Owners of small gardens want the lawn kept short without doing it themselves. They need a robotic lawn mower that works alone inside a buried boundary wire, returns to its dock, and can be carried in one hand by someone who is not technical. It stays outdoors from spring to autumn, in sun, rain and wet clippings. It will meet trees, toys and feet, and must be safe with all of them.

The dock already exists. Its two sprung contacts sit 22 mm either side of the centre line, 65 mm above the ground, and supply 21 V, limited to 3 A.

We plan 20,000 mowers a year. The maker is a garden machinery firm with its own assembly hall, toolroom, press shop, machine shop and plastics shop. It buys castings, forgings, sheet metal, extrusions, rubber, springs, motors and electronics from the usual trade suppliers.

| Need | Target or limit |
|---|---|
| Lawn | 400 m² mown within an 8-hour day |
| Cutting width | 190 mm |
| Grass height | set by hand without tools, at least from 35 to 45 mm |
| Slope | 15° |
| Battery system | 18 V |
| Run per charge | 45 min at an average of 55 W |
| Size | at most 500 x 420 x 225 mm |
| Mass | at most 8.5 kg |
| Protection | IP44 |
| Safety | EN 50636-2-107; blades at rest within 2 s of a stop or a lift |
| Obstacles | full-speed bump into a fixed post from any side, without damage |
| Factory cost | at most 190 euros |

**Design reasoning**

## What the lawn asks

On 15°, 7.6 kg pulls back with 7.6 × 9.81 × sin 15° = 19 N. I add 8 N for rolling in grass. On wheels of 81 mm radius, the 27 N needs 1.1 N m from each of two motors. At 45 rpm the mower runs at 0.38 m/s and sweeps 0.38 × 0.19 × 2,700 s = 195 m² per charge. If overlap and turns leave 70 % of that, 400 m² takes three charges.

The structural case is a knock that puts three times the whole weight on one wheel: 224 N.

## Layout: few motors, nothing rigid at the blade

| Choice | Taken | Rejected | What decides |
|---|---|---|---|
| Drive | two driven rear wheels, two casters | four driven wheels | two more gearmotors of 0.67 kg make 8.9 kg; two casters save only about 0.2 |
| Cutter | disc with three free blades | steel bar 190 x 30 x 2 | at 3,500 rpm the bar stores 18 J; one blade of 4.3 g carries 1.3 J and folds back |
| Grass height | blade motor slides | body rises on its wheels | a spring lifts the small cutter; the body weighs 75 N and needs linkage at every wheel |
| Bump sensing | whole hood floats | switch strip on the nose | the mower turns on the spot, so its flanks and tail strike too |
| Wheel support | own shaft and bearings | wheel on the gearbox shaft | 180 MPa in an 8 mm shaft against 25 MPa |

Steering comes from the difference in wheel speeds. The gearmotors lie on the axle line; each is 94 mm long, which leaves 46 mm between their ends and keeps the width near that of the wheels.

## Keeping wheel loads out of the gearbox

Each gearmotor gives 2 N m rated and 3 N m peak. If one wheel alone must push uphill, it needs 2.2 N m, within the peak.

The wheel's load acts 40.5 mm from the motor face. Two 12 x 21 x 5 bearings are centred at 8.5 and 21.5 mm, so the outer one takes 224 × 32 / 13 = 551 N, a little over half of such a bearing's static rating. At the circlip groove, 11.5 mm across, the axle sees 224 × 16.5 / 149 = 25 MPa. The gearbox shaft enters a D socket with 0.1 mm of play and passes on torque only.

A steel hub with flats drives the plastic wheel through a 17 mm hexagon. The nut clamps steel on steel, so creep in the wheel can't loosen it.

## A cutter that moves 20 mm and stays sealed

The blade tips run at 55 + 40 = 95 mm radius, which makes the 190 mm cut. Each blade pulls on its pivot with about 0.0043 × 0.066 × 367² = 38 N. The motor drives the disc directly: 0.12 N m at 3,500 rpm is 44 W.

Motor and disc hang in a carrier that slides in the tub and stops at 30, 40 or 50 mm. The user presses a key and pushes a pad down against a spring, which I estimate at 26 to 34 N. The notches' square roofs stop a jolt from driving the cutter lower. A rubber bellows closes the gap between carrier and tub.

The blade guard stands 11 mm outside the tips and reaches 6 mm below the blades at the lowest cut. It is open about 58° to each side of the nose, to let grass in; teeth guard the nose's corners.

## Hood, stop and lift

The hood stands on four ball-headed posts with coil springs. It gives 5 mm lengthwise and 3 mm sideways. After 2 mm, rings under the cover meet two rubber buffers. A magnet in the hood moves over sensors in the chassis, so no wire crosses.

The stop button's magnet works two Hall sensors, each with its own latch. Either latch brakes all motors and cuts their supply. A lost magnet or a dead sensor also counts as a stop. Each caster stem drops 4 mm when the nose is lifted, and its magnet reports that. For a lift by the tail, a motion sensor on the main board, not in the model yet, is to stop the blades when the nose tips down by 8° within a second, or points down by 20° at all. Its gyroscope counts the 8° about the axle line only: on a slope of 15°, a quarter turn on the spot brings the nose from level to 15° down in 0.86 s, but doesn't tip the mower about that line.

## Materials and processes

At 20,000 a year, moulds pay for themselves, and one moulding can carry many seats and bosses.

| Pieces | Material | Process | What it asks of the shape |
|---|---|---|---|
| Tub, lid, carrier, bearing housing | PBT-GF30, holds its size when damp | moulded | draft; bearing seats bored afterwards |
| Cover, console, stop button | ASA, for sunlight | moulded | even walls |
| Skirt, tail, arches, wheel | PP-GF30 | moulded | leaning edges where mould halves shut |
| Tyre | TPE, bonds to the wheel | moulded over it | parting between two rows of lugs |
| Caster fork, disc | PA6-GF30, tough | moulded | fork moulded round its stem |
| Axle; cutter hub | stainless 303; aluminium 6061-T6 | turned | round forms, few cross holes |
| Wheel hub | steel C10C | cold formed, zinc plated | flange and socket open along one axis |
| Blade | stainless 420 | stamped, hardened, ground | flat, 1 mm |
| Bellows, post sockets; flat seals | EPDM; foam | pressed; die-cut | undercuts that stretch off the core |

The cost aim settles the wheel hub: turned from 25 mm bar, most of the metal around its 17 mm hexagon would become chips. It also keeps the bearing housing a moulding with three machined bores, where a turned metal one would need every face cut.

Bought parts include the motors, bearings, seals, battery, main switch, display, connectors and fasteners.

## Power and wiring

Five cells give 18 V × 2.5 Ah = 45 Wh. Battery, main board and wheel motors share one dry room under the lid, with short leads. The charging contacts match the dock's in place and height: they sit 22 mm either side of the middle, and their flat faces run from 59 to 70 mm above the ground, past its 65. The front lead runs to a board in the nose with the boundary-wire coils. The blade motor's lead has slack for the 20 mm travel and plugs into a sealed socket on the lid. The display's lead lies in a loop, so the console can be lifted and then unplugged.

## Building and servicing it

The tub takes the switch, drive units and casters, then tail, dock guide, contacts, battery strap and boards. Lid and wheel arches share screws. The cutter drops in from above; its bellows is clamped from below. Console, wheels and hood follow, then disc, battery and battery cover.

A recess under the tail, about 90 mm wide, is the carrying grip. One hand lifts 75 N by it; whether the tail and its four screws bear the jerks is still to be worked out. For cleaning, the hood pulls off its four balls. A blade hangs on one screw, and the battery lies behind a cover with four.

## Check against the brief

The model that follows doesn't yet have the changes called for below under bump, run time, lift by the tail, open nose and parking brake; all of them hold up its release.

| Target | Verdict |
|---|---|
| 400 m² in 8 h | met on paper: three runs and two charges of at least 50 min, some 4 to 5 h; if runs fall short of 45 min, there is time for a fourth |
| 190 mm cut | met: 2 × 95 |
| 35 to 45 mm grass | met: 30, 40 and 50 mm |
| 15° | torque met: 1.1 of 2 N m; grip to be tested: with an estimated two thirds of the weight on the drive wheels, 27 N on 48 N needs a friction of nearly 0.6 |
| 18 V | met: five cells of 3.6 V |
| 45 min at 55 W | not shown: 45 / 55 = 0.82 h, or 49 min, from a new pack that is filled and drained fully, but the diode in the charging line keeps the dock's 21 V from quite filling it; whether 55 W holds in thick grass is to be tested |
| Size | met: 445 x 364 x 202 mm of 500 x 420 x 225, also with the hood pushed aside |
| 8.5 kg | met: 7.6 kg |
| IP44 | to be tested |
| EN 50636-2-107, 2 s | missed at the open nose and, as drawn, for any lift by the tail, see below; the rest to be tested: about 3 × 10⁻⁴ kg m² needs 0.055 N m of braking, or 0.11 when the tail is lifted |
| Full-speed bump | missed on paper, see below |
| 190 euros | not costed; served by passive casters, moulded housings and the cold-formed hub, but parts, moulds and assembly must be added up before release |

The weak spots:

- **Bump.** At full speed the mower brings ½ × 7.6 × 0.38² = 0.55 J. Two buffers, at an estimated 40 N/mm each, take 0.36 J in their 3 mm. Sideways they have only 1 mm, which takes 0.04 J. The hood must give about 6 mm every way: 2 mm free, then √(2 × 550 N mm / 80 N/mm) = 3.7 mm of rubber, which the tail needs too, since a knock on its flank swings the hood about the two buffers in the nose. Tub, arches, console and posts must leave it that room. Turns on the spot ask for no more: the controller must then hold the wheels to three quarters of full speed, which turns the mower at 1.83 rad/s. Taken as an even slab, with a radius of gyration of 193 mm about the middle of the axle, it then brings ½ × 7.6 × 0.193² × 1.83² = 0.47 J. The hood's magnet sits close to the nose buffers and hardly moves when the tail swings; whether the sensors notice such a knock is to be tested, and if they don't, the tail must get a magnet and sensor of its own.
- **Run time.** The cutter at its rated load uses 44 of the 55 W, which leaves little for driving and losses. The pack needs larger cells, chosen for the measured load, the diode's drop, ageing and the way home.
- **Lift by the tail.** The casters stay on the ground, 208 mm ahead of the axle, so only the motion sensor notices. At 8° the axle has risen 208 × sin 8° = 29 mm. If that took a second, one more is left for braking, which needs 0.11 N m of the blade motor's peak of 0.2. A slower lift is noticed only at 20°, 71 mm up, and can miss the 2 s. So the drive units must drop a little when their wheels leave the ground, as the caster stems do, each with a magnet and sensor. Whether rough ground or the brow of a slope stops the mower needlessly is to be tested.
- **Open nose.** Letting tall grass in also leaves the guard open where a foot may come; the standard's probe must decide. The teeth at the corners must run on across the whole nose, close and low enough to keep that probe off the blades, yet clear of the dock's contacts; how well tall grass still enters is to be tested.
- **No parking brake.** The wheels hold on a slope only by electrical braking. Switched off or with a flat battery, the mower could roll into someone, so relays on the main board must short the wheel motors' windings whenever power is off. They are still to be added, and a test at 15° must show that it then creeps at most.

design.py (build123d, millimetres) builds the pieces and their assembly, and ends with product, the parts list, where each made piece names the folder of its shop programs. Its other words: bodies: what moves as one, the first standing still; joins: how the copies of a body hold; joints: a tree, each at 0 in the pose drawn; after: joints that move first; holds_by: the pair that keeps a setting, or hand, or load; lifted: off the floor for this move; flexible: thin and springy; stops: copies that meet at the end of a range; loops: pins that close a linkage; rolls: how it runs on the floor; springs: their two ends; cables: drawn only; order: each copy with the way it comes from, and how far; show: about six seconds of the product at work; along: threaded on before the wire is fixed; flexes: a piece that bends as the hinge; bends: pressed aside as the other moves; yearly: how many are made in a year; spec: the ratings, loads, sizes and flows of such a product; turn: leaves its place by turning; drives: what moves each axis. Part 1 of 4:

FILE: design.py
import functools
import math
from bisect import bisect
from itertools import accumulate

from build123d import *

# Robotic lawn mower. x forward, y to its left, origin on the ground under the rear axle; it stands at its lowest cut, 30.

SHELL = 3.5  # hood, floor and lid
WALL = 3  # other large mouldings
THIN = 2.5  # small mouldings
FILLET, SMALL_FILLET = THIN / 2, 0.8  # inside corners of mouldings; the second where there is little room
DRAFT, SHUT_DRAFT = 1, 4  # the second for edges along which a mould's halves shut on each other
GATE_ROOM = 0.7  # left free before a gate, for its vestige

# Cover. A row: its edge at the opening, its edge at the skirt, the crown between them, the height of the shoulder's step.
COVER_ROWS = [
    ((232, 0, 150), (287, 0, 123), 2, 1),
    ((228, 15, 151), (283, 45, 123), 3, 1),
    ((218, 27, 155), (268, 89, 124), 5, 2),
    ((200, 38, 161), (240, 128, 127), 8, 3),
    ((172, 48, 169), (196, 149, 131), 13, 4),
    ((136, 56, 179), (150, 156, 135), 18, 4),
    ((108, 62, 185), (120, 159, 141), 19, 4),
    ((80, 67, 189), (90, 159, 160), 16, 4),
    ((42, 72, 191), (50, 156, 183), 10, 4),
    ((0, 75, 188), (0, 155, 190), 7, 4),
    ((-42, 78, 183), (-50, 155, 180), 6, 4),
    ((-74, 80, 174), (-86, 151, 157), 7, 3),
    ((-93, 72, 163), (-101, 128, 142), 8, 2),
    ((-98, 45, 160), (-111, 75, 139), 4, 0),
    ((-100, 0, 159), (-115, 0, 138), 3, 0),
]
SHOULDER = (0.3, 0.46)  # where the step begins and ends, as shares of the way from opening to skirt
SEAM = 0.4
# Height of the opening's edge along the mower; the insert lies flush with it.
SPINE = [(-110, 153), (-100, 159), (-74, 174), (-42, 183), (0, 188), (42, 191), (80, 189), (136, 179), (172, 169), (232, 150), (250, 143)]
INSERT_SEAT, INSERT_LEDGE = 3.4, 5  # depth and width of the ledge under the insert
INSERT_TAIL, BRIDGE_X = 10, 138
CHEEK_DEEP, CHEEK_LAND = (6.4, 13), 0.7  # the insert's inner walls, at its tail and at the bridge; the flat on their crest
TRIM_TAIL, TRIM_THICK, TRIM_WIDE = 34, 1.2, 5
PLATE_TIP, PLATE_HALF = 188, 22

# Skirt. A row: place along the cover's rows, outward bearing, then its lines downward: shoulder crease, seam,
# the three edges of the nose frame, rail or arch band, and the lower edge. Frame and rails are moulded as one with it
SKIRT_ROWS = [
    (0.0, 0, (294, 0, 114), (301, 0, 103), (309, 0, 99), (310, 0, 92), (319, 0, 88), (322, 0, 80)),
    (0.9, 6, (291, 42, 114), (299, 40, 103), (307, 39, 99), (308, 38, 92), (317, 36, 88), (320, 34, 80)),
    (1.6, 13, (284, 73, 114), (294, 73, 103), (302, 70, 99), (304, 67, 92), (313, 62, 88), (316, 57, 80)),
    (1.85, 17, (280, 85, 113), (293, 83, 100), (301, 80, 96), (303, 76, 90), (312, 70, 86), (315, 64, 78)),
    (2.1, 21, (277, 96, 111), (296, 95, 84), (304, 92, 81), (306, 88, 77), (314, 81, 73), (316, 75, 68)),
    (2.3, 25, (273, 105, 110), (298, 103, 72), (306, 101, 69), (308, 99, 65), (317, 93, 62), (319, 87, 56)),
    (2.45, 30, (269, 112, 110), (296, 110, 70), (303, 111, 68), (305, 110, 65), (316, 104, 61), (318, 101, 55)),
    (2.8, 41, (259, 128, 110), (287, 128, 71), (290, 130, 70), (291, 131, 66), (300, 131, 62), (301, 131, 55)),
    (3.15, 56, (243, 143, 111), (269, 147, 72), (270, 149, 71), (271, 150, 67), (275, 155, 63), (276, 156, 54)),
    (3.65, 76, (217, 155, 113), (236, 163, 73), (236, 165, 72), (236, 166, 68), (238, 172, 64), (238, 173, 54)),
    (4.35, 86, (182, 160, 117), (186, 169, 74), (186, 171, 73), (186, 172, 70), (186, 177, 66), (186, 178, 54)),
    (5.3, 88, (143, 164, 121), (136, 172, 74), (135, 174, 73), (135, 175, 70), (131, 180, 66), (122, 181, 53)),
    (5.7, 89, (130, 165, 124), (126, 172, 74), (125, 174, 73), (125, 175, 70), (123, 176, 65), (114, 177, 53)),
    (6.0, 90, (120, 166, 128), (113, 172, 75), (112, 174, 74), (110, 175, 71), (108, 176, 66), (104, 177, 55)),
    (6.3, 90, (112, 166, 133), (107, 171, 84), (106, 173, 83), (104, 174, 82), (103, 175, 79), (100, 176, 70)),
    (6.65, 90, (102, 166, 142), (102, 169, 112), (101, 171, 111), (99, 172, 110), (98, 173, 108), (95, 174, 103)),
    (7.15, 90, (86, 164, 158), (88, 166, 141), (87, 168, 140), (86, 169, 138), (85, 170, 137), (82, 171, 133)),
    (7.8, 90, (59, 162, 175), (61, 164, 167), (60, 166, 166), (59, 167, 164), (59, 168, 163), (57, 169, 159)),
    (8.4, 90, (31, 160, 186), (32, 162, 182), (32, 164, 180), (31, 165, 178), (31, 166, 177), (30, 167, 173)),
    (9.0, 90, (0, 160, 188), (0, 162, 185), (0, 164, 183), (0, 165, 181), (0, 166, 180), (0, 167, 176)),
    (9.85, 90, (-44, 160, 179), (-43, 162, 176), (-42, 164, 174), (-42, 165, 172), (-41, 166, 171), (-40, 167, 167)),
    (10.6, 95, (-74, 160, 161), (-73, 164, 154), (-72, 166, 152), (-71, 167, 150), (-71, 168, 149), (-69, 169, 145)),
    (11.0, 104, (-89, 158, 151), (-90, 164, 143), (-90, 166, 138), (-90, 167, 135), (-90, 168, 132), (-90, 170, 123)),
    (11.45, 138, (-99, 150, 144), (-102, 156, 137), (-104, 158, 133), (-105, 160, 130), (-106, 161, 127), (-108, 164, 120)),
    (12.1, 168, (-107, 125, 137), (-110, 127, 133), (-111, 128, 130), (-112, 129, 127), (-113, 129, 124), (-115, 130, 118)),
    (13.0, 175, (-115, 75, 134), (-117, 75, 130), (-118, 75, 127), (-119, 75, 124), (-119.5, 75, 121), (-120, 75, 117)),
    (14.0, 180, (-118, 0, 133), (-120, 0, 129), (-121, 0, 126), (-122, 0, 123), (-122.5, 0, 120), (-123, 0, 116)),
]
SKIRT_WALL, SKIRT_LEDGE = 3.3, 24  # the ledge runs under the cover
NOTCH_X, NOTCH_PITCH, NOTCHES = 142, 26, 4
NOTCH_TOP, NOTCH_FOOT, NOTCH_Z, NOTCH_DEEP = 17, 11, 60, 1.2
HOOD_SCREWS = [(273, 32), (228, 117), (150, 143), (-72, 138)]  # cover to skirt, on each side
HOOD_MIDDLE, HOOD_SLOT = 100, 2.4  # the skirt's cups and screw holes are slots that point at this x, so that cover and skirt may shrink unequally
POSTS = [(168, 76), (-52, 93)]  # the hood's sprung posts, on each side
BALL_Z, BALL_D, BALL_FLAT = 162, 8, 0.4  # its pole is flattened for the gate
SOCKET_D, SOCKET_LOW, SOCKET_HIGH = 14, 4, 6
BUMP_X, BUMP_Z, BUMP_D = 240, 125.5, 11  # the magnet that tells of a collision

# Thread-forming screws: diameter, pilot hole, clearance hole, boss
LARGE, SMALL = (3.9, 3.1, 4.4, 8.5), (2.9, 2.3, 3.3, 6.5)
MAGNET_D, MAGNET_HIGH, LIFT_MAGNET_HIGH = 8, 6, 3

# Hood posts
POST_SPRING = (12, 2, 30)  # outside, wire, fitted length
POST_SPIGOT, POST_NECK, POST_GRIP = 5, 5, 0.18  # the spring's end coils are screwed onto the spigots, and bite into them by POST_GRIP a side
FLOAT_X, FLOAT_Y = 5, 3  # how far the hood gives, lengthwise and sideways: first on its bending springs, then into two rubber buffers
BUFFERS, BUFFER = [(220, 70)], (12, 26, 12)  # on each side; bore, outside and height of a buffer
BUFFER_GRIP, BUFFER_GAP = 0.2, 2  # a side: on the lid's spigot, and in the ring under the cover
BUFFER_RING, BUFFER_RING_Z = 2, 126.5  # that ring's wall and lower edge

# Chassis tub
LIP_Z, SHELF_Z, DECK_Z, FLOOR_Z, RIM_Z = 45, 57, 70, 54, 112  # DECK_Z and FLOOR_Z are undersides
DECK_TOP, FLOOR_TOP, FLOOR_NOSE = DECK_Z + SHELL, FLOOR_Z + SHELL, 60
BOX_NOSE, BOX_TAIL, BOX_HALF, BOX_WALL = 258, -82, 110, 3
BOX = [(BOX_NOSE, BOX_HALF, 38), (BOX_TAIL, BOX_HALF, 14)]  # the sealed room: left corners (x, y, radius)
DOCK_X, DECK_TAIL = 284, 24
DECK = [(DOCK_X, 66, 3), (304, 82, 14), (286, 126, 50), (250, 165, 60), (175, 171, 150), (90, 171, 14), (90, 136, 3), (48, 136, 14), (48, 106, 3), (DECK_TAIL, 106, 14)]
SHELF_WIDE, DECK_INSET = 4.5, 10
TEETH = [(310, 90), (304, 107), (294, 125)]  # tips of the comb at each corner of the nose
TOOTH_Z, TOOTH_LONG, TOOTH_THICK = 38, 20, 3.4
GUARD_R, GUARD_Z, GUARD_OPEN = 106, 24, 58  # the blade guard is open so many degrees to each side of the nose
BOWL_DEEP, BOWL_TAIL, BOWL_NOSE_R = 2, 40, 72  # the bowl over the disc is sunk into the deck
MOUND_R, MOUND_HIGH = (23, 25, 44), 4  # the mound round each caster: its hollow, its crest and its foot
LID_SCREWS = [(267, 58), (165, 119), (66, 119), (-66, 119)]
EAR_Z = RIM_Z - WALL
DECK_RIB = 18  # height of the ribs on the deck; their ends on the left side follow
DECK_RIBS = [((38, 66), (256, 66)), ((38, 28), (72, 28)), ((148, 28), (178, 28)), ((38, 0), (38, 86)), ((80, 36), (80, 122)), ((110, 46), (110, 158)),
             ((140, 36), (140, 156)), ((178, 0), (178, 154)), ((204, 66), (204, 148))]
FLOOR_RIB, FLOOR_RIBS = 10, [((-80, 64), (-22, 64)), ((-80, 98), (-22, 98)), ((-22, 52), (-22, 108))]  # beside the battery and round the switch
GRILLE_R, GRILLE_PITCH, GRILLE_SLATS, GRILLE_HALF, GRILLE_DEEP = 76, 4.6, 6, 38, 6
VENT_X, ALARM_AT = 202, (44, 30)  # membranes behind the grille and over the sounder
POCKET = (224, 250, 34, 8)  # hollow between the casters: from, to, half width, depth
SUNK_Z = FLOOR_Z + 5.5  # ceiling of the floor's recesses, in which the battery's cover and the main switch lie flush
ISOLATOR_AT, ISOLATOR_D, ISOLATOR_RECESS = (-50, 81), 20, 32  # main switch
ISOLATOR_PANEL, ISOLATOR_GASKET, ISOLATOR_DEEP = 1.7, 0.8, 22  # its gasket, squeezed from 1; from its bezel to the tips of its tabs
TAIL_SCREWS, TAIL_DRAINS = [(-98, 63), (-97, 104)], [(-94.5, 74), (-94.5, 93), (-94.5, 117), (-94.5, 134)]
TAIL_Z, TAIL_MIDDLE, GRIP_Z, GRIP_HALF = 63, 140, 85, 45
TAIL_FOOT = [(-88, 153, 4), (-98, 149, 5), (-106, 115, 100), (-110, 30, 200)]
TAIL_HEAD = [(-86.5, 169.5, 4), (-108, 166, 10), (-117, 120, 100), (-123, 30, 200)]
TAIL_TOP = [(-123, 114), (-85, 121.5)]  # its rim follows the hood's lower edge
ARCH_R, ARCH_RIM, ARCH_BACK, ARCH_HEEL = 86, (1, 79, 99), 130, 104  # under its heel the tail's wall lines the arch
ARCH_FACE, ARCH_LEAN = (171.5, 55), 0.11  # its face passes through this y and z and leans in
ARCH_FOOT, ARCH_WEB = 12, 1.5  # how far each foot reaches past its screw, which leaves room for the driver, and the web that braces it there

# Lid and console
GROOVE_Z, FLANGE_Z, LID_TOP, DOME_INSET = 114, 117, 124, 6
LID_RIBS = [(85, 43), (110, 49), (140, 40), (185, 0)]  # cross ribs under it: x, and the y at which they begin
SEAL_HIGH, WELL_TAB = 3, 8.5  # the foam seal, squeezed to 2; the tabs by which the lid is screwed to the cutter's well
LEAD_D, LEAD_BEARING, LEAD_AT = 5.5, 155, (67, -50)  # the blade motor's lead plugs into a sealed socket on the lid
LEAD_THREAD, LEAD_FLANGE, LEAD_BARREL = (16, 15), (21, 3), (12, 11.2)  # that socket: M16 x 1.5 and across its flat; flange; barrel and across its flat
LEAD_SEAT, LEAD_OUTLET = LID_TOP + 0.8, (26, 17)  # on its gasket, squeezed from 1; reach and height of the angled plug's outlet
WIRE_D, WIRE_Y, WIRE_Z, WIRE_HOLE = 1.8, 45, 81.5, 8  # wires of 0.75 mm2; those for charging pass the tub's front wall
GROMMET_GRIP, GROMMET_SQUEEZE = 0.2, 0.4  # a side: on the wire, and in the hole
DISPLAY_HOLE, COAMING = (-30, 0, 22), (4.4, 2, 8)  # the coaming round it: inset from the bay's outline, wall, height
GASKET_THICK, GASKET_GAP = 4, 2.6  # foam under the bay's wall, and what it is squeezed to
CONSOLE = [(143, 56, 6), (40, 67, 200), (-88, 78, 16), (-92, 20, 200)]
CONSOLE_TOP = [(-100, 157), (-74, 169.7), (-12, 179.8), (38, 179.8), (66, 177), (150, 159.2)]
CONSOLE_RIM = 6
CONSOLE_SCREWS = [(-69, 85), (-5, 80), (120, 67)]
LABEL_FIELD, LABEL_DEEP = (-88, -76, 58), 0.3  # behind the keypad: from, to, half width
BAY = (-73, 8, 45)  # dry room of the display board
KEYPAD, WINDOW = (-72, -14, 50), (-57, -29, 25)  # from, to, half width
KEYS_X, KEYS_Y, KEY_D = (-25, -49, -62), 35, 8
FILM_THICK, PANE_THICK, PANE_LAP = 0.5, 1, 3
DISPLAY_BOARD, DISPLAY_Z, DISPLAY_SCREWS = (-69.5, 4, 42), 159.5, [(-37, KEYS_Y), (-1, KEYS_Y), (-65, 21)]
KEY_SWITCH_HIGH, KEY_GAP, LCD_HIGH = 5, 0.7, 4  # the keys settle 0.3 as their rings are squeezed
LCD_PLUG_X = -26  # mouth of the socket for its tail
KEY_RING, KEY_LAND, KEY_WEB, KEY_SQUEEZE = (10, 13.2), 167.7, 0.5, (0.5, 0.5)  # the ring that seals each key; how far its foot and its top give
STOP, STOP_TOP, STOP_LOW, STOP_FLOOR = (-10, 31, 46, 42), 188.5, 177.5, 172.5  # tail, nose, half widths there
STOP_SWING, STOP_PLAY, STOP_ARM_Y, STOP_ARM = 5.8, 0.9, 33.1, 3.2  # two arms hinge it on the height button's pins
STOP_STEMS, STOP_STEM_Z = [(16, 24)], STOP_FLOOR - THIN
STOP_MAGNET_X, STOP_MAGNET_Z, CHANNEL_Z = -1, 172.5, 167.5  # its magnet dips into a channel that drains forward
STOP_SPRING = (10, 0.7, 13.5)
LATCH, LATCH_TOP, LATCH_LOW, LATCH_FLOOR = (36, 54, 39), 186.5, 175.5, 166.5
LATCH_PIVOT, LATCH_PIN_D, LATCH_PIN_LONG, LATCH_SWING, LATCH_RIB_Y = (39, 175), 3, 40, 9, 11
THUMB_RIDGE, THUMB_GROOVE = (42, 49, 12, 1), 2  # from, to, half width, height
LATCH_SPRING, LATCH_SPRING_AT = (7, 0.6, 9), (49.5, 24)
RECESS, RECESS_FOOT, RECESS_Z = (66, 135, 38), (78, 133, 36), 153
PAD, PAD_TOP = (81, 104, 32), 176

# Drive: places along the axle are measured from the gear motor's face
AXLE_Z, MOTOR_FACE, COLLAR_FACE = 81, 117, 120
GEAR_MOTOR_D, GEARBOX_LONG, DRIVE_MOTOR_LONG = 42, 50, 44
GEAR_BOSS, GEAR_PCD, GEAR_SHAFT = (22, 2), 35, (8, 7, 14)  # pilot; tapped M3; shaft, across its flat, length
SPIGOT_D, DRIVE_SCREWS = 46, [(sx * 26, sy * 13) for sx in (1, -1) for sy in (1, -1)]
AXLE_D, BEARING_D, BEARING_WIDE, BEARING_AT = 12, 21, 5, (6, 19)  # ball bearings 6801
BEARING_SEAT = BEARING_D - 0.04  # bored after moulding
LIP_SEAL, LIP_SEAL_AT = (22, 7), 25.5  # rotary shaft seal 12 x 22 x 7
GEAR_PILOT = GEAR_BOSS[0] + 0.02  # bored with the bearings' seats
HOUSING_END, HUB_FOOT, HUB_TOP, AXLE_END = 32.5, 34, 46.5, 58.5
HUB_BORE, HUB_PLAY, HUB_FLOOR = (10, 8.4), (0.06, 0.2), (8.1, 2)  # the wheel's steel hub: bore and across its flats; the axle's play in each; hole and thickness of its floor
HUB_FLANGE, HUB_HEXAGON, HUB_PRESS, WHEEL_WASHER = (25, 3), 17, 0.06, (8.4, 24, 2)
WHEEL_IN, WHEEL_MIDDLE, WHEEL_WEB, WHEEL_OUT = 21, 39, 44, 60
TREAD_R, TYRE_THICK, LUGS, LUG_THICK, LUG_PHASE = 77.5, 3, 12, 3.4, 7
CAP_R, CAP_DISH, CAP_CENTRE, CAP_FACE, CAP_DEEP = 67, (58, 35), 27, 63, 4
CAP_SKIRT_R, CAP_BEAD_Z, CAP_CATCHES, CAP_WINDOW, SPOKE_R, SPOKE_Z = 62.5, 50, 4, 13, 20, 25

# Casters
CASTER_AT, TRAIL, ROLLER_R, ROLLER_HALF = (226, 88), 18, 28, 19
ROLLER_PIN_D, FORK_HALF, FORK_EYE, FORK_CROWN, FORK_THICK, FORK_TOP = 6, 19.5, 6.5, 58, 4.4, 71
STEM_D, STEM_PLAY, STEM_FOOT, STEM_TOP, CASTER_DROP = 8, 0.1, 56, 97, 4
BUSH, BUSH_PRESS = (10, 7.5, 15, 1), 0.05  # flanged plain bush 8 x 10 x 7.5, its flange
SLEEVE_TOP, CASTER_SCREW_R, CASTER_TOWER = 89, 17, (17, 101)
STEM_GROOVE_Z = SLEEVE_TOP + BUSH[3] + CASTER_DROP

# Cutter; heights are those of its highest cut
SPINDLE_X, CUT_Z, HEIGHT_STEP, HEIGHT_LEVELS = 110, 50, 10, 3
HEIGHT_TRAVEL, OVERTRAVEL = HEIGHT_STEP * (HEIGHT_LEVELS - 1), 1  # it can be pressed past its lowest cut, so that the pawl drops in
DISC_R, DISC_Z, DISC_SEAT = 67.5, 52, 62
DISC_STEPS = [(42, 53), (36.5, 54.5), (27, 57), (23.5, 59)]  # radius and height of each step of its underside
PIVOT_R, DISC_HOLE_D, HUB_PCD = 55, 8, 15
DISC_BOSS, DISC_HOLLOWS = 1.2, [(HUB_PCD / 2, 5.5, 30), (15, 2.25, 80), (55, 37.5, 0)]  # screw seats, dimples and notches: distance from the axis, radius, angle
ARROW_R, ARROW_SPAN, ARROW_WIDE, ARROW_HIGH = 31.5, (108, 80, 72), 3, 0.4  # three ribs point the way it turns; angles of tail, barbs and tip
BLADE, BLADE_THICK, BLADE_BEVEL = [(-10, 5), (1, 10), (40, 3.5)], 1, 20
PIVOT_D, PIVOT_HEAD, PIVOT_SEAT = 6, (10.5, 3), 51.3
HUB_D, HUB_HIGH, HUB_CHAMFER, HUB_LEAD, SPINDLE_D = 26, 9, 0.5, 0.3, 5
SET_SCREW_Z, SET_SCREW_LONG, SPINDLE_FLAT = 3.8, 10, (2, 5)  # M4, in the hub; the shaft's flat: from the axis, length
HUB_CLIP = (3.2, 7, 0.6)  # the hub stands on an E-clip DIN 6799, which a recess of the disc shuts in: groove, outside, thickness
CUP_Z, CUP_TOP, CUP_R, GUIDE_R, CUP_FLANGE_R, CUP_EAR_Y = 73, 150, 25.5, 28, 36, 45
BLADE_MOTOR, BLADE_MOTOR_PCD, BLADE_MOTOR_BOSS = (44, 52), 36, 16
WELL_R, WEB_Z, CLAMP_SCREW_R = 45, 93, 41.5
GUIDE_TOP = CUP_TOP - WALL - HEIGHT_TRAVEL - OVERTRAVEL
LIFT_SPRING = (67.5, 2.5, CUP_TOP - WALL - HEIGHT_TRAVEL - WEB_Z - WALL)
CUP_WINDOW = (17, 10)  # four windows in the carrier's floor drain and air it: inner radius, width
RACK_X, PAWL_Z, PAWL_REACH, PAWL_HIGH, PAWL_SLOPE, PAWL_PLAY = 40, 149.1, 2.6, 3, 8, 0.5
KEEPER_R, KEEPER_BEARING, KEEPER_EYE = 57.5, 130, (9.4, 16)  # a pillar of the lid keys the carrier by an eye, and a washer on it holds the spring down until the console is on
KEEPER_TOP = CUP_TOP + 0.7

# Electrics
BOARD_THICK, BOARD_Z = 1.6, 105
MAIN_BOARD, MAIN_SCREWS = (-74, 56, 62), [(-66, 55), (49, 55)]
SENSOR_BOARD, SENSOR_SCREWS = (214, 248, 96), [(226, 52)]
PLUGS = {"battery": (-50, 1), "charge": (-33, 1), "left motor": (-14, 1), "front": (24, 1), "right motor": (-14, -1), "blade motor": (24, -1)}  # x and side on the main board
FRONT_PLUG_Y = 70  # on the sensor board
PEG_D, PEG_INSET, MOTOR_PEGS = 3, 4.18, (-2.36, 2.36)  # locating pegs of the Molex Micro-Fit 3.0 sockets
PEGS = {"battery": (-2.35, 2.35), "charge": (0,), "front": (-3.86, 3.86), "blade motor": (-3.86, 3.86)}
BATTERY, CELL_D, CELL_LONG = (-49, 56, 36), 18.4, 70  # middle, length and height of the pack of 18650 cells
BATTERY_SOCKET = 14  # mouth of the pack's socket
STRAP_SCREWS, STRAP_FOOT, STRAP_HALF = [(BATTERY[0], 45)], 73.5, 17
BATTERY_PAD, BATTERY_GAP = (18, 30, 3), 2  # foam between pack and strap, and what it is squeezed to
HATCH, HATCH_SEAL, HATCH_SCREWS = (28.7, 40), (5, 3), [(BATTERY[0] + side * 27, 50) for side in (1, -1)]  # half the opening; width and height of its foam seal, squeezed to 2
HATCH_COVER = (BATTERY[0] - 35, BATTERY[0] + 34.5, 55)  # from, to, half width
CONTACT_AT, CONTACT_WIDE, CONTACT_THICK, CONTACT_HEEL = (267, 22), 14, 0.6, 5
CONTACT_X, CONTACT_R, CONTACT_KNEE, CONTACT_TOE = 297, 6, 59, (50, 8)  # its face; bend radius; height of the lower bend; angle and length of the toe
GUIDE_PLATE = DECK_TOP + THIN
FINS = [(0, 11, 311, 302, 44), (45, 9, 308, 299, 48)]  # docking fins: y, width, nose at the top and at the foot, foot


X, Y, Z = Vector(1, 0, 0), Vector(0, 1, 0), Vector(0, 0, 1)
LOW = (Align.CENTER, Align.CENTER, Align.MIN)
CUT = Mode.SUBTRACT


def slope(degrees):
    return math.tan(math.radians(degrees))


def both(places):
    """Each place and its mirror image across the middle of the mower."""
    return [(x, side * y) for x, y in places for side in (1, -1)]


def polar(radius, count, start=0, centre=(0, 0)):
    turns = [math.radians(start + k * 360 / count) for k in range(count)]
    return [(centre[0] + radius * math.cos(a), centre[1] + radius * math.sin(a)) for a in turns]


def ease(share):
    share = min(max(share, 0), 1)
    return share * share * (3 - 2 * share)


def fair(marks, values, ends=None, tight=False):
    """A cubic curve through values at marks, as a function. ends: its two end slopes; tight: it never overshoots."""
    steps = [b - a for a, b in zip(marks, marks[1:])]
    rates = [(b - a) / h for a, b, h in zip(values, values[1:], steps)]
    first, last = ends or (rates[0], rates[-1])
    slopes = [first, *(2 * p * q / (p + q) if p * q > 0 else 0 for p, q in zip(rates, rates[1:])), last]
    for _ in range(0 if tight else 30):
        for k in range(1, len(steps)):
            g, h = steps[k - 1], steps[k]
            slopes[k] = (3 * (h * rates[k - 1] + g * rates[k]) - h * slopes[k - 1] - g * slopes[k + 1]) / (2 * (g + h))

    def value(mark):
        k = min(max(bisect(marks, mark) - 1, 0), len(steps) - 1)
        h, t = steps[k], (mark - marks[k]) / steps[k]
        return (1 + 2 * t) * (1 - t) ** 2 * values[k] + t * (1 - t) ** 2 * h * slopes[k] + t * t * (3 - 2 * t) * values[k + 1] + t * t * (t - 1) * h * slopes[k + 1]

    return value


def round_line(marks, points, tight=False):
    """A line from the middle of the nose round the left side to the middle of the tail, as a function."""
    x, y, z = (fair(marks, [p[i] for p in points], None if i == 1 else (0, 0), tight) for i in range(3))
    return lambda mark: Vector(x(mark), y(mark), z(mark))


def spaced(*lines):
    """Marks that run with the mean length of these lines."""
    return [0, *accumulate(sum(math.dist(line[k], line[k + 1]) for line in lines) / len(lines) for k in range(len(lines[0]) - 1))]


def finer(marks, parts):
    return [a + (b - a) * k / parts for a, b in zip(marks, marks[1:]) for k in range(parts)] + [marks[-1]]


def half_ring(points, marks):
    points = [Vector(p.X, p.Y * (0 < k < len(points) - 1), p.Z) for k, p in enumerate(points)]
    ways = [Y * (points[1].Y / marks[1]), Y * (-points[-2].Y / (marks[-1] - marks[-2]))]
    return Edge.make_spline(points, ways, parameters=marks, scale=False)


def ring_solid(bands, marks, caps=()):
    """A symmetric solid whose skin is lofted band by band through half rings; caps are flat rings that close it."""
    faces = []
    for band in bands:
        faces += Shell.make_loft([Wire([half_ring(line, marks)]) for line in band], ruled=len(band) == 2).faces()
    faces += [face.mirror(Plane.XZ) for face in faces]
    for edge in (half_ring(line, marks) for line in caps):
        faces.append(Face(Wire([edge, edge.mirror(Plane.XZ)])))
    return Solid(Shell(faces)).fix()


def chain(*lines):
    """Straight bands from each of these rings to the next."""
    return [list(pair) for pair in zip(lines, lines[1:])]


def coved(lines, *creases):
    """As a chain, but with a small fillet along each of these rings."""
    def toe(line, other):
        return [p + (q - p) * min(0.4, FILLET / (q - p).length) for p, q in zip(line, other)]

    bands, start = [], lines[0]
    for before, line, after in zip(lines, lines[1:], lines[2:]):
        if any(line is crease for crease in creases):
            a, b = toe(line, before), toe(line, after)
            bands, start = bands + [[start, a], [a, [p * 0.45 + (u + v) * 0.275 for p, u, v in zip(line, a, b)], b]], b
        else:
            bands, start = bands + [[start, line]], line
    return bands + [[start, lines[-1]]]


def cone(x, y, z0, z1, d, draft=DRAFT):
    """A round boss or pin that is d across at z1 and grows toward z0."""
    wide = d + 2 * abs(z1 - z0) * slope(draft)
    place = Plane((x, y, z0), x_dir=X, z_dir=Z * (z1 - z0))
    return Solid.make_cone(wide / 2, d / 2, abs(z1 - z0), place) if draft else Solid.make_cylinder(d / 2, abs(z1 - z0), place)


def outline(corners, z=0, inset=0):
    """A closed outline through corners (x, y, radius), listed anticlockwise, moved inward by inset."""
    arcs = []
    for a, b, c in zip(corners[-1:] + corners[:-1], corners, corners[1:] + corners[:1]):
        u, v = Vector(b[0] - a[0], b[1] - a[1]).normalized(), Vector(c[0] - b[0], c[1] - b[1]).normalized()
        bend, m, n = math.copysign(1, u.cross(v).Z), Z.cross(u), Z.cross(v)
        mitre = (m + n) / (1 + m.dot(n))
        radius = max(b[2] - bend * inset, 0.3)
        centre = Vector(b[0], b[1], z) + mitre * (inset + bend * radius)
        arcs.append([centre - way * (bend * radius) for way in (m, mitre.normalized(), n)])
    edges = []
    for arc, following in zip(arcs, arcs[1:] + arcs[:1]):
        edges += [Edge.make_three_point_arc(*arc), Edge.make_line(arc[2], following[0])]
    return Wire(edges)


def oblong(x0, x1, half, radius, y=0):
    return [(x0, y - half, radius), (x1, y - half, radius), (x1, y + half, radius), (x0, y + half, radius)]


def whole(left):
    """The corners of the left side, from nose to tail, and their mirror images."""
    return left + [(x, -y, r) for x, y, r in left[::-1] if y]


def prism(corners, z0, z1, inset=0, draft=DRAFT):
    """A drafted block on an outline: inset at z0, and narrower toward z1."""
    if not draft:
        return Solid.extrude(Face(outline(corners, z0, inset)), Z * (z1 - z0))
    return Solid.make_loft([outline(corners, z0, inset), outline(corners, z1, inset + abs(z1 - z0) * slope(draft))], ruled=True)


def eased(solid, radius, way=Z):
    """A block with the edges of that face rounded which lies furthest this way."""
    return solid.fillet(radius, max(solid.faces(), key=lambda face: face.center().dot(way)).edges())


def hollow(corners, z0, z1, inset, radius, draft=DRAFT):
    """A drafted hollow on an outline, with a fillet round its floor at z1."""
    least = inset + abs(z1 - z0) * slope(draft) + radius + 0.3
    return eased(prism([(x, y, max(r, least)) for x, y, r in corners], z0, z1, inset, draft), radius, Z * (z1 - z0))


def footed(solid, plate, radius):
    """What of a wall or boss stands out of a plate, with a fillet round its foot."""
    union = plate.fuse(solid)
    return union.fillet(radius, new_edges(plate, solid, combined=union)).cut(plate)


def slab(z0, z1):
    return block(-400, 400, -400, 400, z0, z1)


def at_level(builder, z):
    return builder.edges().filter_by(Plane.XY).filter_by_position(Axis.Z, z - 0.01, z + 0.01)


def blend(edges, radius, where=lambda at: True):
    """Rounds those of these edges whose middle lies there."""
    fillet([edge for edge in edges if where(edge @ 0.5)], radius)


def block(x0, x1, y0, y1, z0, z1):
    return Solid.make_box(x1 - x0, y1 - y0, z1 - z0, Plane((x0, y0, z0)))


def rib(a, b, z0, z1, thick, draft=0.7):
    """A rib from a to b in plan, thick at its free edge z1 and thicker at its root z0."""
    way = Vector(b[0] - a[0], b[1] - a[1]).normalized()

    def section(z, grown):
        ends = [(Vector(*a, z) - way * grown, 1), (Vector(*b, z) + way * grown, -1)]
        return Wire.make_polygon([p + Z.cross(way) * (turn * side * (thick / 2 + grown)) for p, turn in ends for side in (1, -1)])

    return Solid.make_loft([section(z0, abs(z1 - z0) * slope(draft)), section(z1, 0)], ruled=True)


def turned(points, x=0, y=0):
    """A body of revolution about an upright axis, from (radius, z) points."""
    return Solid.revolve(Face(Wire.make_polygon([(x + r, y, z) for r, z in points])), 360, Axis((x, y, 0), Z))


def across(points, y0, y1):
    """A side profile of (x, z) points, drawn from y0 to y1."""
    return Solid.extrude(Face(Wire.make_polygon([(x, y0, z) for x, z in points])), Y * (y1 - y0))


def under(line, drop=0, half=200):
    """All that lies under a smooth side profile of (x, z) points, lowered by drop."""
    top = Edge.make_spline([(x, -half, z - drop) for x, z in line], parameters=[x for x, z in line])
    feet = [top @ 1, Vector(line[-1][0], -half, 0), Vector(line[0][0], -half, 0), top @ 0]
    return Solid.extrude(Face(Wire([top, *(Edge.make_line(a, b) for a, b in zip(feet, feet[1:]))])), Y * 2 * half)


def below(solid, point, normal):
    return solid.split(Plane(point, z_dir=normal), Keep.BOTTOM)


def and_mirror(solids):
    return [*solids, *(solid.mirror(Plane.XZ) for solid in solids)]


# ---------------------------------------------------------------- hood
spine = fair(*zip(*SPINE))
SPINE_LINE = [(x, spine(x)) for x in range(-10, 251, 10)]
COVER_MARKS = spaced(*([row[k] for row in COVER_ROWS] for k in (0, 1)))
opening_plan, cover_edge = (round_line(COVER_MARKS, [row[k] for row in COVER_ROWS]) for k in (0, 1))
crown, step = (fair(COVER_MARKS, [row[k] for row in COVER_ROWS], (0, 0)) for k in (2, 3))


def opening_edge(mark, inset=0):
    way = (opening_plan(mark + 0.5) - opening_plan(mark - 0.5)) if 0 < mark < COVER_MARKS[-1] else Y * (1 if mark <= 0 else -1)
    p = opening_plan(mark) + Z.cross(way).normalized() * inset
    return Vector(p.X, p.Y, spine(p.X))


def cover_point(mark, share):
    a, b = opening_edge(mark), cover_edge(mark)
    up = (b - a).cross(Z.cross(b - a)).normalized()
    swell = crown(mark) * 4 * share * (1 - share) + step(mark) * (share - ease((share - SHOULDER[0]) / (SHOULDER[1] - SHOULDER[0])))
    return a + (b - a) * share + up * swell


def cover_normal(mark, share):
    along = cover_point(mark + 2, share) - cover_point(mark - 2, share) if 2 <= mark <= COVER_MARKS[-1] - 2 else Y * (1 if mark < 2 else -1)
    return (cover_point(mark, share + 0.1) - cover_point(mark, share - 0.1)).cross(along).normalized()


def cover_skin(mark, share, depth=0):
    return cover_point(mark, share) - cover_normal(mark, share) * depth


def find(surface, x, y):
    """The mark and share at which surface(mark, share) lies over (x, y)."""
    mark = min(finer(COVER_MARKS, 3), key=lambda m: math.dist(tuple(surface(m, 0.6))[:2], (x, y)))
    share = 0.6
    for _ in range(8):
        p = surface(mark, share)
        u, v = surface(mark + 1, share) - p, (surface(mark, share + 0.01) - p) * 100
        miss, area = Vector(x, y) - p, u.cross(v).Z
        mark, share = mark + miss.cross(v).Z / area, share + u.cross(miss).Z / area
    return mark, share


def beneath(solid, surface, x, y, pitch=5):
    """What of a boss at (x, y) lies under this surface; a wide boss takes a greater pitch."""
    mark, share = find(surface, x, y)
    rate = 0.01 / (surface(mark, share + 0.01) - surface(mark, share)).length
    patch = Face.make_surface_from_array_of_points([[surface(mark + (pitch + 3) * i, share + pitch * j * rate) for i in range(-3, 4)] for j in range(-3, 4)], tol=0.05)
    return (solid & Solid.extrude(patch, Z * -80)).solid()


def in_cover(depth):
    return lambda mark, share: cover_skin(mark, share, depth)


def cover_height(x, y):
    return cover_point(*find(cover_point, x, y)).Z


def ledge_line(mark, share, depth=0):
    """The skirt's ledge, from its inner edge (share 0) out to the seam (share 1)."""
    inner = max(1 - SKIRT_LEDGE / (cover_edge(mark) - opening_edge(mark)).length, 0.6)
    a, b = cover_skin(mark, inner, SHELL + 0.8 + depth), cover_skin(mark, 1, SHELL + SEAM + depth) + seam_gap(mark)
    return a + (b - a) * share


def seam_gap(mark):
    return (cover_point(mark, 1) - cover_point(mark, 0.98)).normalized() * SEAM


def cup_floor(x, y):
    """Height at which a boss of the cover stands in its cup in the skirt."""
    return math.floor(cover_height(x, y)) - 13


@functools.cache
def cover_rings():
    """Marks, then the bands of the upper and of the lower face, each from the opening outward."""
    marks = finer(COVER_MARKS, 4)
    start, end = SHOULDER
    shares = [[0, start / 2, start], finer([start, end], 3), finer([end, 1], 3)]
    upper = [[[cover_point(m, s) for m in marks] for s in band] for band in shares]
    lower = [[[cover_skin(m, s, SHELL) for m in marks] for s in band] for band in shares]
    seated = [ease((opening_edge(m).X - INSERT_TAIL) / 15 + 1) for m in marks]
    lips = [(0.3, 1.2, INSERT_SEAT), (None, 1.4, INSERT_SEAT), (None, SHELL, INSERT_SEAT + 2)]
    root, tip, heel = ([opening_edge(m, inset or 0.8 + (INSERT_LEDGE - 0.8) * k) - Z * (shallow + (deep - shallow) * k) for m, k in zip(marks, seated)] for inset, shallow, deep in lips)
    heel = [p + (q - p) * (0.2 / (q - p).length) for p, q in zip(heel, upper[0][2])]
    lower[0][:2] = [[cover_skin(m, s, SHELL) for m in marks] for s in (start / 2, start * 0.75)]
    back = [Vector(p.X, p.Y, p.Z - SHELL - (INSERT_SEAT + 2 - SHELL) * k) + (q - p).normalized() * 1.5 for p, q, k in zip(upper[0][0], upper[0][1], seated)]
    return marks, chain(tip, root, upper[0][0]) + upper, chain(tip, heel, back, lower[0][0]) + lower + chain(lower[2][-1], upper[2][-1])


def gate_land(play=0):
    """A land for the gate under the cover's nose; it hides in a notch of the skirt."""
    x, _, z = COVER_ROWS[0][1]
    return block(x - 2, x + play, -5 - play, 5 + play, z - 2 - play, z - 0.1 + 3 * play)


@functools.cache
def cover_features():
    """Bosses under the cover, and their holes."""
    bosses, holes = [], []
    for x, y in HOOD_SCREWS:
        bosses.append(beneath(cone(x, y, cover_height(x, y) + 10, cup_floor(x, y), SMALL[3]), in_cover(SHELL / 2), x, y))
        holes.append(cone(x, y, cup_floor(x, y) - 1, cup_floor(x, y) + 9, SMALL[1], 0))
    for x, y in POSTS:
        top = cover_height(x, y) + 10
        bosses.append(beneath(cone(x, y, top, BALL_Z - SOCKET_LOW, SOCKET_D + 4), in_cover(SHELL / 2), x, y))
        seat = cone(x, y, BALL_Z - SOCKET_LOW - 1, BALL_Z + SOCKET_HIGH, SOCKET_D - 0.2, 0.6)
        holes.append(seat.fuse(beneath(cone(x, y, BALL_Z, top, SOCKET_D - 3), in_cover(SHELL + 0.3), x, y)))
    for x, y in BUFFERS:
        top, bore = cover_height(x, y) + 15, BUFFER[1] + 2 * BUFFER_GAP
        ring = cone(x, y, top, BUFFER_RING_Z, bore + 2 * BUFFER_RING - 0.3, 0.55).cut(cone(x, y, BUFFER_RING_Z - 1, top + 1, bore - 0.6, 0.55))
        bosses.append(beneath(ring, in_cover(SHELL / 2), x, y, 8))
    mark, share = find(in_cover(SHELL / 2), BUMP_X, 0.01)
    p, normal = cover_skin(mark, share, SHELL / 2), cover_normal(0, share)
    stalk = below(cone(BUMP_X, 0, p.Z + 10, BUMP_Z, BUMP_D, 0.6), p, normal)
    pocket = cone(BUMP_X, 0, BUMP_Z - 1, BUMP_Z + MAGNET_HIGH, MAGNET_D + 0.1, 0.55).fuse(cone(BUMP_X, 0, BUMP_Z, p.Z - 4, MAGNET_D - 2))
    return [*and_mirror(bosses), stalk, gate_land()], [*and_mirror(holes), pocket]


def make_cover():
    marks, upper, lower = cover_rings()
    bosses, holes = cover_features()
    with BuildPart() as cover:
        add(ring_solid(upper + lower, marks))
        add(bosses)
        add(holes, mode=CUT)
    return cover.part


@functools.cache
def skirt_rings():
    """Marks, outward directions, then the bands of the upper and of the lower face, each from the ledge outward."""
    knots = spaced(*([row[k] for row in SKIRT_ROWS] for k in (2, 3, 7)))
    marks = finer(knots, 3)
    row_mark = fair(range(len(COVER_MARKS)), COVER_MARKS, tight=True)
    on_cover = fair(knots, [row_mark(row[0]) for row in SKIRT_ROWS], tight=True)
    bearing = fair(knots, [math.radians(row[1]) for row in SKIRT_ROWS], tight=True)
    out = [Vector(math.cos(bearing(m)), math.sin(bearing(m))) for m in marks]
    lines = [list(map(round_line(knots, [row[k] for row in SKIRT_ROWS], tight=True), marks)) for k in range(2, 8)]
    top = [cover_edge(on_cover(m)) + seam_gap(on_cover(m)) for m in marks]
    ledge = [[ledge_line(on_cover(m), share, depth) for m in marks] for depth in (0, THIN) for share in (0, 1)]
    wall = fair(knots, [THIN if -100 < row[2][0] < 135 else SKIRT_WALL for row in SKIRT_ROWS], tight=True)  # thinner round the wheels
    inside = [[p - way * wall(m) - Z * drop for p, way, m in zip(line, out, marks)] for line, drop in zip(lines, (2, 2, 2, 2, 2, 0))]
    inside[0] = [Vector(p.X, p.Y, min(p.Z, q.Z - 0.3)) for p, q in zip(inside[0], ledge[3])]
    upper = coved([ledge[2], ledge[0], ledge[1], top, *lines], lines[3])
    return marks, out, upper, coved([ledge[2], ledge[3], *inside, lines[-1]], ledge[3], inside[2], inside[4])


def hood_slot(x, y, z0, z1, d, draft=DRAFT):
    """As a cone, but drawn out along the line to the hood's middle."""
    def ring(z):
        r, half = d / 2 + abs(z1 - z) * slope(draft), HOOD_SLOT / 2
        a, b = (Edge.make_three_point_arc((end * half, -end * r, z), (end * (half + r), 0, z), (end * half, end * r, z)) for end in (1, -1))
        return Wire([a, Edge.make_line(a @ 1, b @ 0), b, Edge.make_line(b @ 1, a @ 0)])

    return Solid.make_loft([ring(z0), ring(z1)], ruled=True).rotate(Axis.Z, math.degrees(math.atan2(y, x - HOOD_MIDDLE))).translate((x, y, 0))


@functools.cache
def skirt_features():
    """Screw cups under the ledge; and their hollows, with the rails' notches."""
    cups, hollows = [], []
    for x, y in HOOD_SCREWS:
        floor = cup_floor(x, y)
        cups.append(beneath(hood_slot(x, y, floor + 20, floor - THIN, SMALL[3] + 4.5), lambda mark, share: ledge_line(mark, share, THIN / 2), x, y))
        hollows.append(hood_slot(x, y, floor + 20, floor, SMALL[3] + 0.5, 1.5).fuse(hood_slot(x, y, floor + 1, floor - THIN - 1, SMALL[2], 0)))
    rail = skirt_rings()[2][-1][0]
    rail_y = fair(*zip(*sorted((p.X, p.Y) for p in rail if NOTCH_X - 10 < p.X < 260 and p.Z < 70)))
    for x in (NOTCH_X + k * NOTCH_PITCH for k in range(NOTCHES)):
        sections = []
        for z, wide, lean in ((NOTCH_Z, NOTCH_FOOT, 0.6), (NOTCH_Z + 8, NOTCH_TOP, 0)):
            ends = [(x + side * wide / 2, rail_y(x + side * wide / 2) - NOTCH_DEEP + lean) for side in (-1, 1)]
            sections.append(Wire.make_polygon([(*ends[0], z), (*ends[1], z), (ends[1][0], ends[1][1] + 5, z), (ends[0][0], ends[0][1] + 5, z)]))
        hollows.append(Solid.make_loft(sections, ruled=True))
    return and_mirror(cups), [*and_mirror(hollows), gate_land(GATE_ROOM)]


def make_skirt():
    marks, _, upper, lower = skirt_rings()
    cups, hollows = skirt_features()
    with BuildPart() as skirt:
        add(ring_solid(upper + lower, marks))
        add(cups)
        add(hollows, mode=CUT)
    return skirt.part


def opening_half(x):
    """Half the width of the cover's opening."""
    return fair(*zip(*sorted((p.X, p.Y) for p in map(opening_edge, finer(COVER_MARKS[2:12], 4)))))(x)


def opening_block(inset, tail):
    """The front of the cover's opening, inset and drawn upright, as far back as tail."""
    left = [p for p in (opening_edge(m, inset) for m in finer(COVER_MARKS[:11], 4))]
    line = Edge.make_spline([(p.X, -p.Y, 100) for p in left[:0:-1]] + [(p.X, p.Y, 100) for p in left])
    shares = finer([0, 1], 15)
    solid = Solid.extrude(Face(Wire([*(line.trim(a, b) for a, b in zip(shares, shares[1:])), Edge.make_line(line @ 1, line @ 0)])), Z * 110)
    return solid & block(tail, 300, -100, 100, 90, 220)


def cheek_section(x):
    y, z = opening_half(x) - TRIM_WIDE - 0.9, spine(x) - 0.2
    share = (x - INSERT_TAIL) / (BRIDGE_X - INSERT_TAIL)
    deep, lean = CHEEK_DEEP[0] + (CHEEK_DEEP[1] - CHEEK_DEEP[0]) * share, (2 * share - 1) * slope(SHUT_DRAFT)
    return [(x - lean * down, y + out, z - down) for out, down in ((-CHEEK_LAND, 0), (-7, deep), (-6.97, deep + 1.2), (-5.6, deep + 1.2), (0.9, 2.6), (0.1, 1.4), (0, 0))]


def cheek():
    """The sloping inner wall of the frame's left arm."""
    return Solid.make_loft([Wire.make_polygon(cheek_section(x)) for x in finer([INSERT_TAIL + 0.5, BRIDGE_X - 0.5], 5)])


def name_plate(inset=0):
    corners = [(PLATE_TIP, PLATE_HALF + 4, 9), (BRIDGE_X - 4, opening_half(BRIDGE_X) - TRIM_WIDE - 0.5, 1)]
    return prism(whole(corners), 100, 210, inset, 0)


def make_top_frame():
    with BuildPart() as frame:
        add(opening_block(0.5, INSERT_TAIL) & under(SPINE_LINE, TRIM_THICK))
        add(opening_block(TRIM_WIDE + 1.2, 0) & block(0, BRIDGE_X, -100, 100, 0, 300), mode=CUT)
        add(name_plate(0.2) & block(BRIDGE_X, 300, -100, 100, 0, 300) & under(SPINE_LINE))
        add(under(SPINE_LINE, INSERT_SEAT - 0.05), mode=CUT)
        add(and_mirror([cheek()]))
        blend(frame.edges(Select.NEW), SMALL_FILLET, lambda at: INSERT_TAIL + 10 < at.X < BRIDGE_X - 10 and at.Z < spine(at.X) - INSERT_SEAT + 0.2)
        add(block(COVER_ROWS[0][0][0] - 0.5 - GATE_ROOM, 300, -100, 100, 0, 300), mode=CUT)  # a flat for the gate, under the trim
    return frame.part


def make_top_trim():
    with BuildPart() as trim:
        add(opening_block(0.5, TRIM_TAIL) & under(SPINE_LINE))
        add(under(SPINE_LINE, TRIM_THICK - 0.02), mode=CUT)
        add(opening_block(TRIM_WIDE + 0.6, 0) & block(0, BRIDGE_X + 3, -100, 100, 0, 300), mode=CUT)
        add(name_plate(), mode=CUT)
    return trim.part


def make_post_head():
    """Origin: the top of its spring."""
    bore, centre = POST_SPRING[0] / 2 - POST_SPRING[1], BALL_Z - LID_TOP - POST_SPRING[2]
    with BuildPart() as head:
        add(turned([(0, -POST_SPIGOT), (bore - 0.5, -POST_SPIGOT), (bore + POST_GRIP, 0.8 - POST_SPIGOT), (bore + POST_GRIP, 0), (7, 0), (7, 2), (POST_NECK / 2, 2.5), (POST_NECK / 2, centre), (0, centre)]))
        with Locations((0, 0, centre)):
            Sphere(BALL_D / 2)
        split(bisect_by=Plane.XY.offset(centre + BALL_D / 2 - BALL_FLAT), keep=Keep.BOTTOM)
        add(cone(0, 0, -POST_SPIGOT, 0, 4).fuse(cone(0, 0, -1, centre + 1, 2.2)), mode=CUT)
    return head.part


def make_post_socket():
    """Origin: the centre of the ball."""
    r = SOCKET_D / 2
    with BuildPart() as socket:
        add(turned([(BALL_D / 2 + 0.4, -SOCKET_LOW), (r + 0.1, -SOCKET_LOW), (r, SOCKET_HIGH - 1), (r - 0.8, SOCKET_HIGH), (1.5, SOCKET_HIGH), (1.5, 0), (BALL_D / 2 - 0.7, 0), (BALL_D / 2 - 0.7, -2.6)]))
        Sphere(BALL_D / 2 + 0.02, mode=CUT)
    return socket.part


def folds(inner, outer, z0, z1, count, wall):
    """The two faces of a bellows' folds, each as (radius, z) from z0 up."""
    line = [((inner, outer)[k % 2], z0 + (z1 - z0) * k / (2 * count)) for k in range(2 * count + 1)]
    thick = wall * math.hypot(1, (outer - inner) * 2 * count / (z1 - z0))
    return line, [(r + thick, z) for r, z in line]


BOOT_FOLDS, BOOT_CUFF = (7, 9, 3, POST_SPRING[2] - 1, 4, 1), 6.5  # its cuffs are stretched over the collars

def make_post_boot():
    inside, outside = folds(*BOOT_FOLDS)
    with BuildPart() as boot:
        rim, top = outside[0][0], POST_SPRING[2] + 2
        add(turned([(BOOT_CUFF, 2.3), (BOOT_CUFF, 0), (rim, 0), *outside, (rim, top), (BOOT_CUFF, top), (BOOT_CUFF, top - 2.3), *inside[::-1]]))
    return boot.part


def make_spring(size):
    outer, wire, fitted = size
    with BuildPart() as spring:
        Cylinder(outer / 2, fitted, align=LOW)
        Cylinder(outer / 2 - wire, fitted, align=LOW, mode=CUT)
    return spring.part


def make_post_spring():
    return make_spring(POST_SPRING)


def make_buffer():
    return make_ring(*BUFFER)


# ---------------------------------------------------------------- chassis
WELL_SCREWS = polar(CLAMP_SCREW_R, 3, 0, (SPINDLE_X, 0))  # each boss takes a screw of the lid from above, and one of the clamp ring from below
KEEPER_AT = polar(KEEPER_R, 1, KEEPER_BEARING, (SPINDLE_X, 0))[0]


def on_axle(solid, side=1):
    """From the drive's own coordinates to the mower's."""
    return solid.moved(Location((0, side * MOTOR_FACE, AXLE_Z), (-90 * side, 0, 0)))


def pilot(x, y, z, depth, screw):
    """The hole for a thread-forming screw that enters at z; a negative depth runs downward."""
    way = math.copysign(1, depth)
    return turned([(0, z - way), (screw[0] / 2, z - way), (screw[0] / 2, z), (screw[1] / 2, z + way * 0.6), (screw[1] / 2 - abs(depth) * slope(0.6), z + depth), (0, z + depth)], x, y)


def clearance(x, y, z0, z1, screw):
    return cone(x, y, z0, z1, screw[2], 0)


def tower(x, y, z0, z1, screw, depth):
    """A tall boss: its outside, then its core from below and its pilot hole."""
    neck = z1 - depth - 2
    outside = cone(x, y, z0, neck + 2, screw[3] + 2.5).fuse(cone(x, y, neck, z1, screw[3]))
    return outside, [cone(x, y, FLOOR_Z - 1, neck - 0.5, screw[3] - 2), pilot(x, y, z1, -depth, screw)]


def deck_body(inset, rise):
    """The front of the tub, an upturned dish: lip, shelf and slope."""
    lip = prism(whole(DECK), LIP_Z - bool(inset), SHELF_Z - rise, inset, 1.5)
    top = [outline(whole(DECK), SHELF_Z - rise, SHELF_WIDE + inset * 0.8), outline(whole(DECK), DECK_TOP - rise, DECK_INSET + inset * 0.8)]
    return lip.fuse(Solid.make_loft(top, ruled=True))


def deck_shelf(deck):
    return deck.faces().filter_by(Plane.XY).sort_by(Axis.Z)[1]


def deck_outside():
    """With a fillet at the slope's foot, ahead of the floor."""
    deck, floor = deck_body(0, 0), block(0, FLOOR_NOSE + 10, -200, 200, 0, 100)
    return deck.fillet(FILLET, deck_shelf(deck).inner_wires()[0].edges()).cut(floor).fuse(deck & floor)


def deck_room():
    room = deck_body(SHELL, SHELL)
    return eased(room.fillet(SMALL_FILLET, deck_shelf(room).outer_wire().edges()), FILLET)


def sector(r0, r1, half):
    """Corners of a patch ahead of the spindle, between two radii."""
    def point(r, y):
        return SPINDLE_X + math.sqrt(r * r - y * y), y
    return [(*point(r0, -half), 4), (*point(r1, -half), 4), (SPINDLE_X + r1 + 2.5, 0, r1 * 0.6), (*point(r1, half), 4), (*point(r0, half), 4), (SPINDLE_X + r0 + 3, 0, r0 * 0.6)]


def vent(x, y, z):
    """The slot under a breather's membrane, through a wall whose underside lies at z."""
    return prism(oblong(x - 1.2, x + 1.2, 8, 0.8, y), z - 1, z + SHELL + 0.5, 0, 0)


def drive_bore():
    return cone(0, 0, COLLAR_FACE - MOTOR_FACE + 1, BOX_HALF - 6 - MOTOR_FACE, SPIGOT_D - 0.04, 0.55)


def hatch_outline(grown, radius):
    return oblong(BATTERY[0] - HATCH[0] - grown, BATTERY[0] + HATCH[0] + grown, HATCH[1] + grown, radius)


def hatch_recess():
    """The room under the floor for the battery's cover; it is open to the rear."""
    return hollow(oblong(BOX_TAIL - 7, HATCH_COVER[1] + 0.5, HATCH_COVER[2] + 0.5, 2), FLOOR_Z - 1, SUNK_Z, -0.2, SMALL_FILLET, SHUT_DRAFT)


def wire_ways(end):
    return [Solid.make_cylinder(WIRE_HOLE / 2, end - BOX_NOSE + 5, Plane((BOX_NOSE - 5, side * WIRE_Y, WIRE_Z), z_dir=X)) for side in (1, -1)]


def bowl(grown, z0, z1):
    """The bowl over the disc: it reaches almost to the blade guard, and ahead, where that is open, only to the grille."""
    with BuildSketch(Plane((SPINDLE_X, 0, z0)), mode=Mode.PRIVATE) as plan:
        Circle(GUARD_R - 2 * SHELL)
        Polygon((0, 0), *polar(3 * GUARD_R, 1, -GUARD_OPEN), *polar(3 * GUARD_R, 1, GUARD_OPEN), align=None, mode=CUT)
        Circle(BOWL_NOSE_R)
        with Locations((BOWL_TAIL - SPINDLE_X - GUARD_R, 0)):
            Rectangle(2 * GUARD_R, 3 * GUARD_R, mode=CUT)
        fillet(plan.vertices(), 10)
        if grown:
            offset(amount=grown)
    return Solid.extrude(plan.sketch.face(), Z * (z1 - z0))


def mound(x, y):
    """The mound under a caster's seat, and the trough that cores it from above."""
    (hollow, crest, foot), low = MOUND_R, DECK_Z - MOUND_HIGH
    return (turned([(hollow, low), (crest, low), (foot, DECK_Z), (foot, DECK_Z + 1), (hollow - 0.2, DECK_Z + 1)], x, y),
            turned([(hollow + 3, low + SHELL + 0.2), (foot - 1, DECK_TOP), (foot - 0.9, DECK_TOP + 2), (hollow + 2.75, DECK_TOP + 2)], x, y))


def in_box(at):
    """How far a point lies inside the outline of the sealed room."""
    rim, at = outline(whole(BOX)), Vector(at.X, at.Y)
    return rim.distance_to(at) * (1 if Face(rim).is_inside(at) else -1)
